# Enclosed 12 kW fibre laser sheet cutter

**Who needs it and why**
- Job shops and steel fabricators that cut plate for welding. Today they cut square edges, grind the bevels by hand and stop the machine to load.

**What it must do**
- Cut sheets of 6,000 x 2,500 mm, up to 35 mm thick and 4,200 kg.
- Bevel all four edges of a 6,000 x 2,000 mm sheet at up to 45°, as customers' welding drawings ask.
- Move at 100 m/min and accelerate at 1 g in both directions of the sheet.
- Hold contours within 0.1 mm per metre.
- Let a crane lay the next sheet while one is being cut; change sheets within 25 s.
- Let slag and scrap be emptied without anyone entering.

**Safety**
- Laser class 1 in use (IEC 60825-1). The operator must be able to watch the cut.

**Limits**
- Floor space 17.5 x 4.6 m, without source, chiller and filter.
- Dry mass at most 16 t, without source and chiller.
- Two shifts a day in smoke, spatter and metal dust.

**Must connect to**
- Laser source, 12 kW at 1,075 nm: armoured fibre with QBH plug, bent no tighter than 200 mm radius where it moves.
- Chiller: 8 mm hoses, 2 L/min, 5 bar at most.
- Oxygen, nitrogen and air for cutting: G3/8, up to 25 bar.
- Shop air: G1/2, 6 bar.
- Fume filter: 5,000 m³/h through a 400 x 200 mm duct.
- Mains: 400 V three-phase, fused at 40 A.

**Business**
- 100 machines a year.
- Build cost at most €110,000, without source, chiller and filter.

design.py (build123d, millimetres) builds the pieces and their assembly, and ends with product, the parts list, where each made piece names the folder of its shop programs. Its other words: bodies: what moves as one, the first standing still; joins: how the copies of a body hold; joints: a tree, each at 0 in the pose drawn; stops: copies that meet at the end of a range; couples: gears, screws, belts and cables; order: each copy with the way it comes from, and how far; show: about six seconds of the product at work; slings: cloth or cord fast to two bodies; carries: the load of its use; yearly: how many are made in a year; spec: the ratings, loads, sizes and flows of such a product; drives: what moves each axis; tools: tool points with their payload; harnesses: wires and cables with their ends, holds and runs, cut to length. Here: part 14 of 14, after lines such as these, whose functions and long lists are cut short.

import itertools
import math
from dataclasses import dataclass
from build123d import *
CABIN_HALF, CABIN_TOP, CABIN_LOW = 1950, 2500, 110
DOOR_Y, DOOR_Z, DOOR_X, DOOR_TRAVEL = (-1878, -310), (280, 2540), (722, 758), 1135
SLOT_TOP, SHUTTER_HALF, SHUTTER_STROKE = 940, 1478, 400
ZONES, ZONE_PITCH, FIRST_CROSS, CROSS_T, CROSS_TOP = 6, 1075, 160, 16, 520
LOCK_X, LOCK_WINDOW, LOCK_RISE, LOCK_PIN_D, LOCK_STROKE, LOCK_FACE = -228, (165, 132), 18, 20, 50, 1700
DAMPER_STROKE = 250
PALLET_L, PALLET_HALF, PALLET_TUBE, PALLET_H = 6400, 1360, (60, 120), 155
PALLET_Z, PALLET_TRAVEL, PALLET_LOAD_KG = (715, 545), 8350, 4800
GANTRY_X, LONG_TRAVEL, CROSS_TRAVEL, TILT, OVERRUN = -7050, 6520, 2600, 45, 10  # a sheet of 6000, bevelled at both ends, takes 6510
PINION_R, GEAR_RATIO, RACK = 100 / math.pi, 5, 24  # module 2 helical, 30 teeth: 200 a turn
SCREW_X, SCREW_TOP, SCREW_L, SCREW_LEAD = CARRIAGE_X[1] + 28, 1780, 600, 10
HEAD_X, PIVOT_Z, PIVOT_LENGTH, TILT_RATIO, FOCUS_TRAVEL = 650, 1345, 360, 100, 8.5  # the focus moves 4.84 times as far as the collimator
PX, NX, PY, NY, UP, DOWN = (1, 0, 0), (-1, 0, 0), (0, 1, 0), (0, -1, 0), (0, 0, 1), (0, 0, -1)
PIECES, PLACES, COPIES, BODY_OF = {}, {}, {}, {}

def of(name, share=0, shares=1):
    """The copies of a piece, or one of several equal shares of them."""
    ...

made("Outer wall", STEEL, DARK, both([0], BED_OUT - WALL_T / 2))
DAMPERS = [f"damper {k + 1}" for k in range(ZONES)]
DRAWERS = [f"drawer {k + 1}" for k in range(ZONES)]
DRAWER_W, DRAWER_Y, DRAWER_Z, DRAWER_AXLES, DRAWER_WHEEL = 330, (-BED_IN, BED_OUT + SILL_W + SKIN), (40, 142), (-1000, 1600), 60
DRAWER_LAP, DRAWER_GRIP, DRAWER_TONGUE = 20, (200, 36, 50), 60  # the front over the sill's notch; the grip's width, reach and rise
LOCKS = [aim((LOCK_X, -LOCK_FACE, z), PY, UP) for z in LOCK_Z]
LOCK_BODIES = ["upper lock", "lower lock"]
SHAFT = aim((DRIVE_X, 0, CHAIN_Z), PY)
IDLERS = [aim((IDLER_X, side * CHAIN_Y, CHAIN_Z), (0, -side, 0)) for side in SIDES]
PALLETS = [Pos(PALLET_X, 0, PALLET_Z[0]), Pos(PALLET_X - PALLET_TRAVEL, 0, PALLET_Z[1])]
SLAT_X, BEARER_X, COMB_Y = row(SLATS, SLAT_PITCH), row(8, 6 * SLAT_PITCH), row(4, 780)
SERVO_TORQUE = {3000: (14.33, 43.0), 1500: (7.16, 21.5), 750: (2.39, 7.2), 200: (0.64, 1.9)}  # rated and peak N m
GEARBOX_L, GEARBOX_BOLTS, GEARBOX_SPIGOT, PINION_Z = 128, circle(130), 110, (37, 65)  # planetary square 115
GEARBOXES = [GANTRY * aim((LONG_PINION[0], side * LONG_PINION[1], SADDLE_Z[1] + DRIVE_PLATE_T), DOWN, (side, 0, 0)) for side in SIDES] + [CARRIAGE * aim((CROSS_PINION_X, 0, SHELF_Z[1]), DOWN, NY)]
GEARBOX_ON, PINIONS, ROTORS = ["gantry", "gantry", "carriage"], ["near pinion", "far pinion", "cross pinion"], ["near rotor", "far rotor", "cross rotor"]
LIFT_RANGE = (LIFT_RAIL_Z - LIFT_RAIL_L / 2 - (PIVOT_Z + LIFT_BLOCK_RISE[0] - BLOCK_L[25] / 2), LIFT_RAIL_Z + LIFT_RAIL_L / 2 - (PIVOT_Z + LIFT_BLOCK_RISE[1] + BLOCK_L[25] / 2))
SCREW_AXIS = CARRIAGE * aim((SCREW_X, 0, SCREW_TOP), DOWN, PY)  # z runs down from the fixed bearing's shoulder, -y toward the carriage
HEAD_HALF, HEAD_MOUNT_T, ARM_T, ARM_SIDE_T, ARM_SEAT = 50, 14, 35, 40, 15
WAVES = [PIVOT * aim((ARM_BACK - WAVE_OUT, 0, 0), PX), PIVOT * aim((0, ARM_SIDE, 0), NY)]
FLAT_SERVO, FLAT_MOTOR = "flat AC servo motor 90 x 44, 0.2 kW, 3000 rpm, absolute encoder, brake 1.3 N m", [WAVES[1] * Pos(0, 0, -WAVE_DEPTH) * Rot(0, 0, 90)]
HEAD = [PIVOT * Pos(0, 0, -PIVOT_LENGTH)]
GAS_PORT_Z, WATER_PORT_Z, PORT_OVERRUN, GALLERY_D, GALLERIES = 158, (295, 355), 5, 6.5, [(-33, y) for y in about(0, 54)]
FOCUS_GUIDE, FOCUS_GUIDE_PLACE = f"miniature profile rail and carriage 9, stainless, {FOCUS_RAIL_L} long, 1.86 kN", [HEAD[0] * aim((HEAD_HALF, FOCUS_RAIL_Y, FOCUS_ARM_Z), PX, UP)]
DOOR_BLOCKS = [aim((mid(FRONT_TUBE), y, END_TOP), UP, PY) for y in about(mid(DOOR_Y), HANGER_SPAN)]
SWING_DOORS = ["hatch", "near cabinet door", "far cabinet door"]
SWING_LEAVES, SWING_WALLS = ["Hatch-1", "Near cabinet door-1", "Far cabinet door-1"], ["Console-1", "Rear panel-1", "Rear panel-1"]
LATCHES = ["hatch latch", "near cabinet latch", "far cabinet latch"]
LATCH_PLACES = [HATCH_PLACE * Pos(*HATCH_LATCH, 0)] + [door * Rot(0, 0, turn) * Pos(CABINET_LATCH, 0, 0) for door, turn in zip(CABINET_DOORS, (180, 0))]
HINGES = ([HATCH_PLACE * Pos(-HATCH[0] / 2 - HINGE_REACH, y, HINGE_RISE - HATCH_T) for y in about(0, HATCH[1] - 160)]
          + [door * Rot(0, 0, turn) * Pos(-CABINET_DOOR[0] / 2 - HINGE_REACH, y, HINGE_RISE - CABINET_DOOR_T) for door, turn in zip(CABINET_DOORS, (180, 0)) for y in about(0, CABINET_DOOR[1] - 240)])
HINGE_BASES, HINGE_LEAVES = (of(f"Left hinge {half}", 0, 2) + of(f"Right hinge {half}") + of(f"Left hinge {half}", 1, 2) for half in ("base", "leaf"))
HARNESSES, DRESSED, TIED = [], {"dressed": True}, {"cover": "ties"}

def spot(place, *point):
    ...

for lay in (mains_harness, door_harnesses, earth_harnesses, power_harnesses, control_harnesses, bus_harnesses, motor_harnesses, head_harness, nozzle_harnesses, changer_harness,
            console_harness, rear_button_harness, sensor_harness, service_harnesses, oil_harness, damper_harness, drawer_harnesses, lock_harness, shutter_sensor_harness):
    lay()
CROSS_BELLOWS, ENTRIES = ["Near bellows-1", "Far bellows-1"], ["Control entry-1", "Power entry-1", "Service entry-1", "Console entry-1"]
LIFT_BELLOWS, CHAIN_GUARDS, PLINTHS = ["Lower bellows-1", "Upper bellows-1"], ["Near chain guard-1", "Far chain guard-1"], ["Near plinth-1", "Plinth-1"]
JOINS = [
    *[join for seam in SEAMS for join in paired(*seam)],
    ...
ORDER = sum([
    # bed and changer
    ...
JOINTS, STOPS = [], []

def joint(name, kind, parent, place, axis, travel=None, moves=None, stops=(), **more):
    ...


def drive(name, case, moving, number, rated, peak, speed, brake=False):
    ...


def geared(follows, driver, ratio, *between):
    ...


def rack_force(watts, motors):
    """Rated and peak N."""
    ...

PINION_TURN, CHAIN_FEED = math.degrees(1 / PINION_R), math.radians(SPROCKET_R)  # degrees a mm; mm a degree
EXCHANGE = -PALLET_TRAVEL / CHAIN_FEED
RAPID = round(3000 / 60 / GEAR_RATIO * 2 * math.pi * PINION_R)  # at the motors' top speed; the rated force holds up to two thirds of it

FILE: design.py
joint("long axis", "slide", "frame", PLACES["Long block"][0], PX, (-OVERRUN, LONG_TRAVEL + OVERRUN), "gantry", [(f"Saddle end-{k}", f"Long buffer-{k}") for k in (1, 2)])
joint("cross axis", "slide", "gantry", PLACES["Cross block"][0], PY, (-OVERRUN, CROSS_TRAVEL + OVERRUN), "carriage", [(f"Carriage cheek-{k}", f"Cross buffer-{k}") for k in (1, 2)])
joint("lift", "slide", "carriage", SCREW_AXIS, UP, LIFT_RANGE, stops=[(f"Lift block-{k}", f"Lift stop-{k}") for k in (1, 2)])
joint("tilt a", "hinge", "lift", WAVES[0], PX, (-TILT, TILT), "tilt arm")
joint("tilt b", "hinge", "tilt arm", WAVES[1], PY, (-TILT, TILT), "head")
joint("focus", "slide", "head", FOCUS_GUIDE_PLACE[0], UP, (-FOCUS_TRAVEL, FOCUS_TRAVEL), "lens cell", [("Focus arm-1", "Collimator block-1")] * 2)
joint("lift screw", "hinge", "carriage", SCREW_AXIS, UP)
joint("a rotor", "hinge", "lift", PLACES["Tilt motor"][0], PX)
joint("b rotor", "hinge", "tilt arm", FLAT_MOTOR[0], PY)
for pinion, rotor, carrier, place in zip(PINIONS, ROTORS, GEARBOX_ON, GEARBOXES):
    joint(pinion, "hinge", carrier, place, UP)
    joint(rotor, "hinge", carrier, place * Pos(0, 0, -GEARBOX_L), UP)

joint("changer", "hinge", "frame", SHAFT, PY, (EXCHANGE, 0), "changer shaft", after={"upper lock": -LOCK_STROKE, "shutter": SHUTTER_STROKE})
# The pallets only rest on their tracks, but lift off only with the tow pins out
joint("upper pallet", "slide", "frame", PALLETS[0], PX, (-PALLET_TRAVEL, 0), stops=[("Pallet end-1", "Pallet buffer-5"), ("Pallet end-2", "Pallet buffer-1")], lifts_off=True)
joint("lower pallet", "slide", "frame", PALLETS[1], PX, (0, PALLET_TRAVEL), stops=[("Pallet end-3", "Pallet buffer-6"), ("Pallet end-4", "Pallet buffer-2")], lifts_off=True)
joint("near idler", "hinge", "frame", IDLERS[0], PY)
joint("far idler", "hinge", "frame", IDLERS[1], PY)
joint("upper lock", "slide", "frame", LOCKS[0], PY, (-LOCK_STROKE, 0))
joint("lower lock", "slide", "frame", LOCKS[1], PY, (0, LOCK_STROKE))
joint("shutter", "slide", "frame", PLACES["Shutter cylinder"][0], UP, (0, SHUTTER_STROKE))
for k in range(ZONES):
    joint(DAMPERS[k], "slide", "frame", PLACES["Damper cylinder"][k], NX, (0, DAMPER_STROKE))
    joint(DRAWERS[k], "slide", "frame", PLACES["Slag drawer"][k], PY, (0, CABIN_HALF - DRAWER_Y[0] + DRAWER_TONGUE), loose=True)

# Doors are moved by hand. The sliding one stays by its blocks' seals, and shut by its magnetic gasket; a latch's quarter-turn stops lie inside it, so it has no range
joint("door", "slide", "frame", DOOR_BLOCKS[0], PY, (0, DOOR_TRAVEL), stops=[(f"Door block-{k}", f"Door buffer-{k}") for k in (1, 2)], holds_by="hand")
for k, (door, latch) in enumerate(zip(SWING_DOORS, LATCHES)):
    joint(door, "hinge", "frame", HINGES[2 * k], -HINGES[2 * k].y_axis.direction, (0, 90),
          stops=[(SWING_LEAVES[k], SWING_WALLS[k]), (SWING_LEAVES[k] if k else HINGE_LEAVES[0], HINGE_BASES[2 * k])], after={latch: 90}, holds_by="hand", lifts_off=True)
    joint(latch, "hinge", door, LATCH_PLACES[k], LATCH_PLACES[k].z_axis.direction, holds_by=[f"Latch housing-{k + 1}", f"Latch knob-{k + 1}"])

product = {
    "name": "Enclosed fibre laser sheet cutter with bevel head and pallet changer",
    "yearly": 100,
    "pieces": PIECES,
    "bodies": {body: [copy for copy in BODY_OF if BODY_OF[copy] == body] for body in dict.fromkeys(BODY_OF.values())},
    "joins": JOINS,
    "joints": JOINTS,
    "stops": STOPS,
    "couples": [
        geared("near pinion", "long axis", PINION_TURN, "Pinion-1", "Long rack-1"),
        geared("far pinion", "long axis", -PINION_TURN, "Pinion-2", "Long rack-2"),
        geared("cross pinion", "cross axis", -PINION_TURN, "Pinion-3", "Cross rack-1"),
        *[geared(ROTORS[k], PINIONS[k], GEAR_RATIO, f"Gearbox hub-{k + 1}", f"Gearbox shaft-{k + 1}") for k in range(3)],
        geared("lift screw", "lift", -360 / SCREW_LEAD, "Ball screw-1", "Ball nut-1"),
        geared("a rotor", "tilt a", -TILT_RATIO, "Tilt gear input-1", "Tilt gear output-1"),
        geared("b rotor", "tilt b", -TILT_RATIO, "Tilt gear input-2", "Tilt gear output-2"),
        {"follows": "near idler", "drive": "changer", "between": ["Idler sprocket-1", "Drive sprocket-1"], "belt": "Pallet chain-1"},
        {"follows": "far idler", "drive": "changer", "between": ["Idler sprocket-2", "Drive sprocket-2"], "belt": "Pallet chain-2"},
        {"follows": "upper pallet", "drive": "changer", "ratio": CHAIN_FEED, "between": ["Tow pin-1", "Drive sprocket-1"], "belt": "Pallet chain-1"},
        {"follows": "lower pallet", "drive": "changer", "ratio": -CHAIN_FEED, "between": ["Tow pin-3", "Drive sprocket-1"], "belt": "Pallet chain-1"}],
    "slings": [[copy, "frame", "gantry"] for copy in of("Front bellows") + of("Rear bellows")] + [[copy, "gantry", "carriage"] for copy in CROSS_BELLOWS]
              + [[copy, "carriage", "lift"] for copy in LIFT_BELLOWS],
    "drives": [
        drive("long axis", "Long motor", "shaft", 1, *rack_force(3000, 2), RAPID),  # two motors, geared together by the control, are rated as one
        drive("cross axis", "Cross motor", "shaft", 1, *rack_force(1500, 1), RAPID),
        drive("lift", "Lift motor", "shaft", 1, *[torque * 2 * math.pi * 0.9 / (SCREW_LEAD / 1000) for torque in SERVO_TORQUE[750]], 500, True),
        drive("tilt a", "Tilt motor", "shaft", 1, *[torque * TILT_RATIO * 0.7 for torque in SERVO_TORQUE[200]], 180, True),
        drive("tilt b", "Flat motor", "shaft", 1, *[torque * TILT_RATIO * 0.7 for torque in SERVO_TORQUE[200]], 180, True),
        drive("focus", "Focus motor", "rod", 1, 40, 40, 50),
        drive("changer", "Gear motor", "output", 1, 385, 770, 312, True),
        drive("shutter", "Shutter cylinder", "rod", 1, 490, 490, 400, True),  # both cylinders, rod side; the brake is their rod locks
        *[drive(name, "Lock cylinder", "rod", k + 1, 1750, 1870, 150) for k, name in enumerate(LOCK_BODIES)],
        *[drive(name, "Damper cylinder", "rod", k + 1, 245, 295, 400) for k, name in enumerate(DAMPERS)]],
    "tools": [{"on": "Nozzle-1", "at": list(HEAD[0].position), "payload_kg": 0},
              *[{"on": of("Pallet bearer", k, 2)[len(BEARER_X) // 2], "at": list((place * Pos(0, 0, PALLET_H)).position), "payload_kg": PALLET_LOAD_KG} for k, place in enumerate(PALLETS)]],
    # Fully loaded, a pallet sags by 7.5 and puts 7 kN on a roller. Its frame, the tracks and the legs (S355) reach 160 MPa, the bed 135 (150 where the front cross plate's welds end).
    "carries": [{"on": of("Slat", k, 2), "newtons": round(PALLET_LOAD_KG * 9.81)} for k in range(2)],
    # Supplies: 400 V 3 ph, fused 40 A in the hall, through the main switch on the far rear corner, two contactors and three breakers to the drives, each with its own earth wire.
    # A fourth breaker, ahead of the contactors, gives 230 V to cooler and power supply; that gives 24 V 20 A.
    # The laser source, its chiller and the fume filter stand apart: fibre, laser control, water, cutting gas (25 bar) and air (6 bar) come in at the service plate.
    # Long motors 2 x 3 kW, 8 A: long drives, through the long drag chain.
    # Cross motor 1.5 kW, 4 A; lift motor 750 W, 5 A; tilt motors 2 x 200 W, 1.6 A, the last three with 24 V brakes: their drives, through both chains.
    # Focus motor and height sensor 24 V: height controller, through both chains. Gear motor 2.2 kW, 5 A, and its brake: changer drive, down the near rear corner.
    # Push buttons and the sensors of pallets, locks and shutter: first IO module; the changer runs only with both pins out and the shutter up, while a button on the near rear corner is held.
    # Its drive also counts the run, and slows the pallets if a sensor is missed.
    # Valve island, gas valve, lubricator, lamps and laser control: second IO module. Computer and screen 24 V, 4.5 A: along the far eave.
    # Safety controller, two channels throughout. It opens the laser's interlock at once, has the drives brake (HALT), and takes their torque (STO) 0.5 s later:
    # - four stop buttons (console, inside the cabin, near rear corner, changer's far end): laser, all drives, both contactors, shutter valve; the door is then let go;
    # - door switch: laser, all drives and shutter valve; its magnet holds the door until they are off;
    # - shutter switch: laser and servo drives;
    # - six drawer sensors in series: laser;
    # - light barrier round the changer: changer drive and shutter valve. Its posts stand apart, 1.3 m out; with its socket empty neither moves.
    # It is the first unit on the field bus. There the CNC asks it to let the door go, or to raise or lower the shutter, and asks to lower only with a pallet on its stop sensor and its pin in.
    # It frees the shutter's rod locks only while the shutter is driven. At rest both sides of the pistons are open to the supply, so the dump valve empties them and the locks hold.
    # Nothing starts again until the reset button is pressed and let go: RESET1 on the console, out of reach from inside, RESET2 on the near rear corner, which overlooks the changer.
    "harnesses": HARNESSES,
    "order": ORDER,
    "show": [
        {"move": {"long axis": 5000, "cross axis": 600, "damper 1": DAMPER_STROKE}, "seconds": 1.1},
        {"move": {"lift": -190, "tilt a": TILT, "focus": -4}, "seconds": 0.5},
        {"move": {"long axis": 6100}, "seconds": 0.7, "steady": True},
        {"move": {"lift": -80, "tilt a": 0}, "seconds": 0.3},
        {"move": {"lift": -190, "tilt b": -TILT}, "seconds": 0.3},
        {"move": {"cross axis": 2200}, "seconds": 0.9, "steady": True},
        {"move": {"lift": 0, "tilt b": 0, "door": DOOR_TRAVEL, "upper lock": -LOCK_STROKE, "shutter": SHUTTER_STROKE}, "seconds": 0.7},
        {"move": {"changer": EXCHANGE}, "seconds": 1.8},
        {"move": {"lower lock": LOCK_STROKE, "shutter": 0}, "seconds": 0.3}],
    "spec": {"size": [15670, 4150, 2550],
             "mates": [["Air unit-1", "G1/2 port"], ["Gas valve-1", "G3/8 port"], ["Glass block-1", "G3/8 port"], ["Collimator block-1", "G1/8 port"], ["Lift motor plate-1", "servo 80 input"],
                       ["Console-1", "22 hole"]],
             "work": [{"drive": "changer", "by": "motor", "out": "upper pallet", "travel": PALLET_TRAVEL, "newtons": 2500, "rated": 385_000}],
             "loads": [{"in": "Sensor cone-1", "bar": 25}],
             "flows": [{"of": "nitrogen", "bar": 25, "in": list((HEAD[0] * Pos(0, 5 - HEAD_HALF, GAS_PORT_Z)).position), "out": list((HEAD[0] * Pos(0, 0, 2)).position), "bore": 1.8},
                       {"of": "water", "bar": 5, **{mouth: list(spot(HEAD[0], GALLERIES[0][0], 10 - HEAD_HALF, z)) for mouth, z in zip(("out", "in"), WATER_PORT_Z)}, "bore": 3}],
             "grams": 13_500_000,
             "volts": 400, "watts": 12000},
}
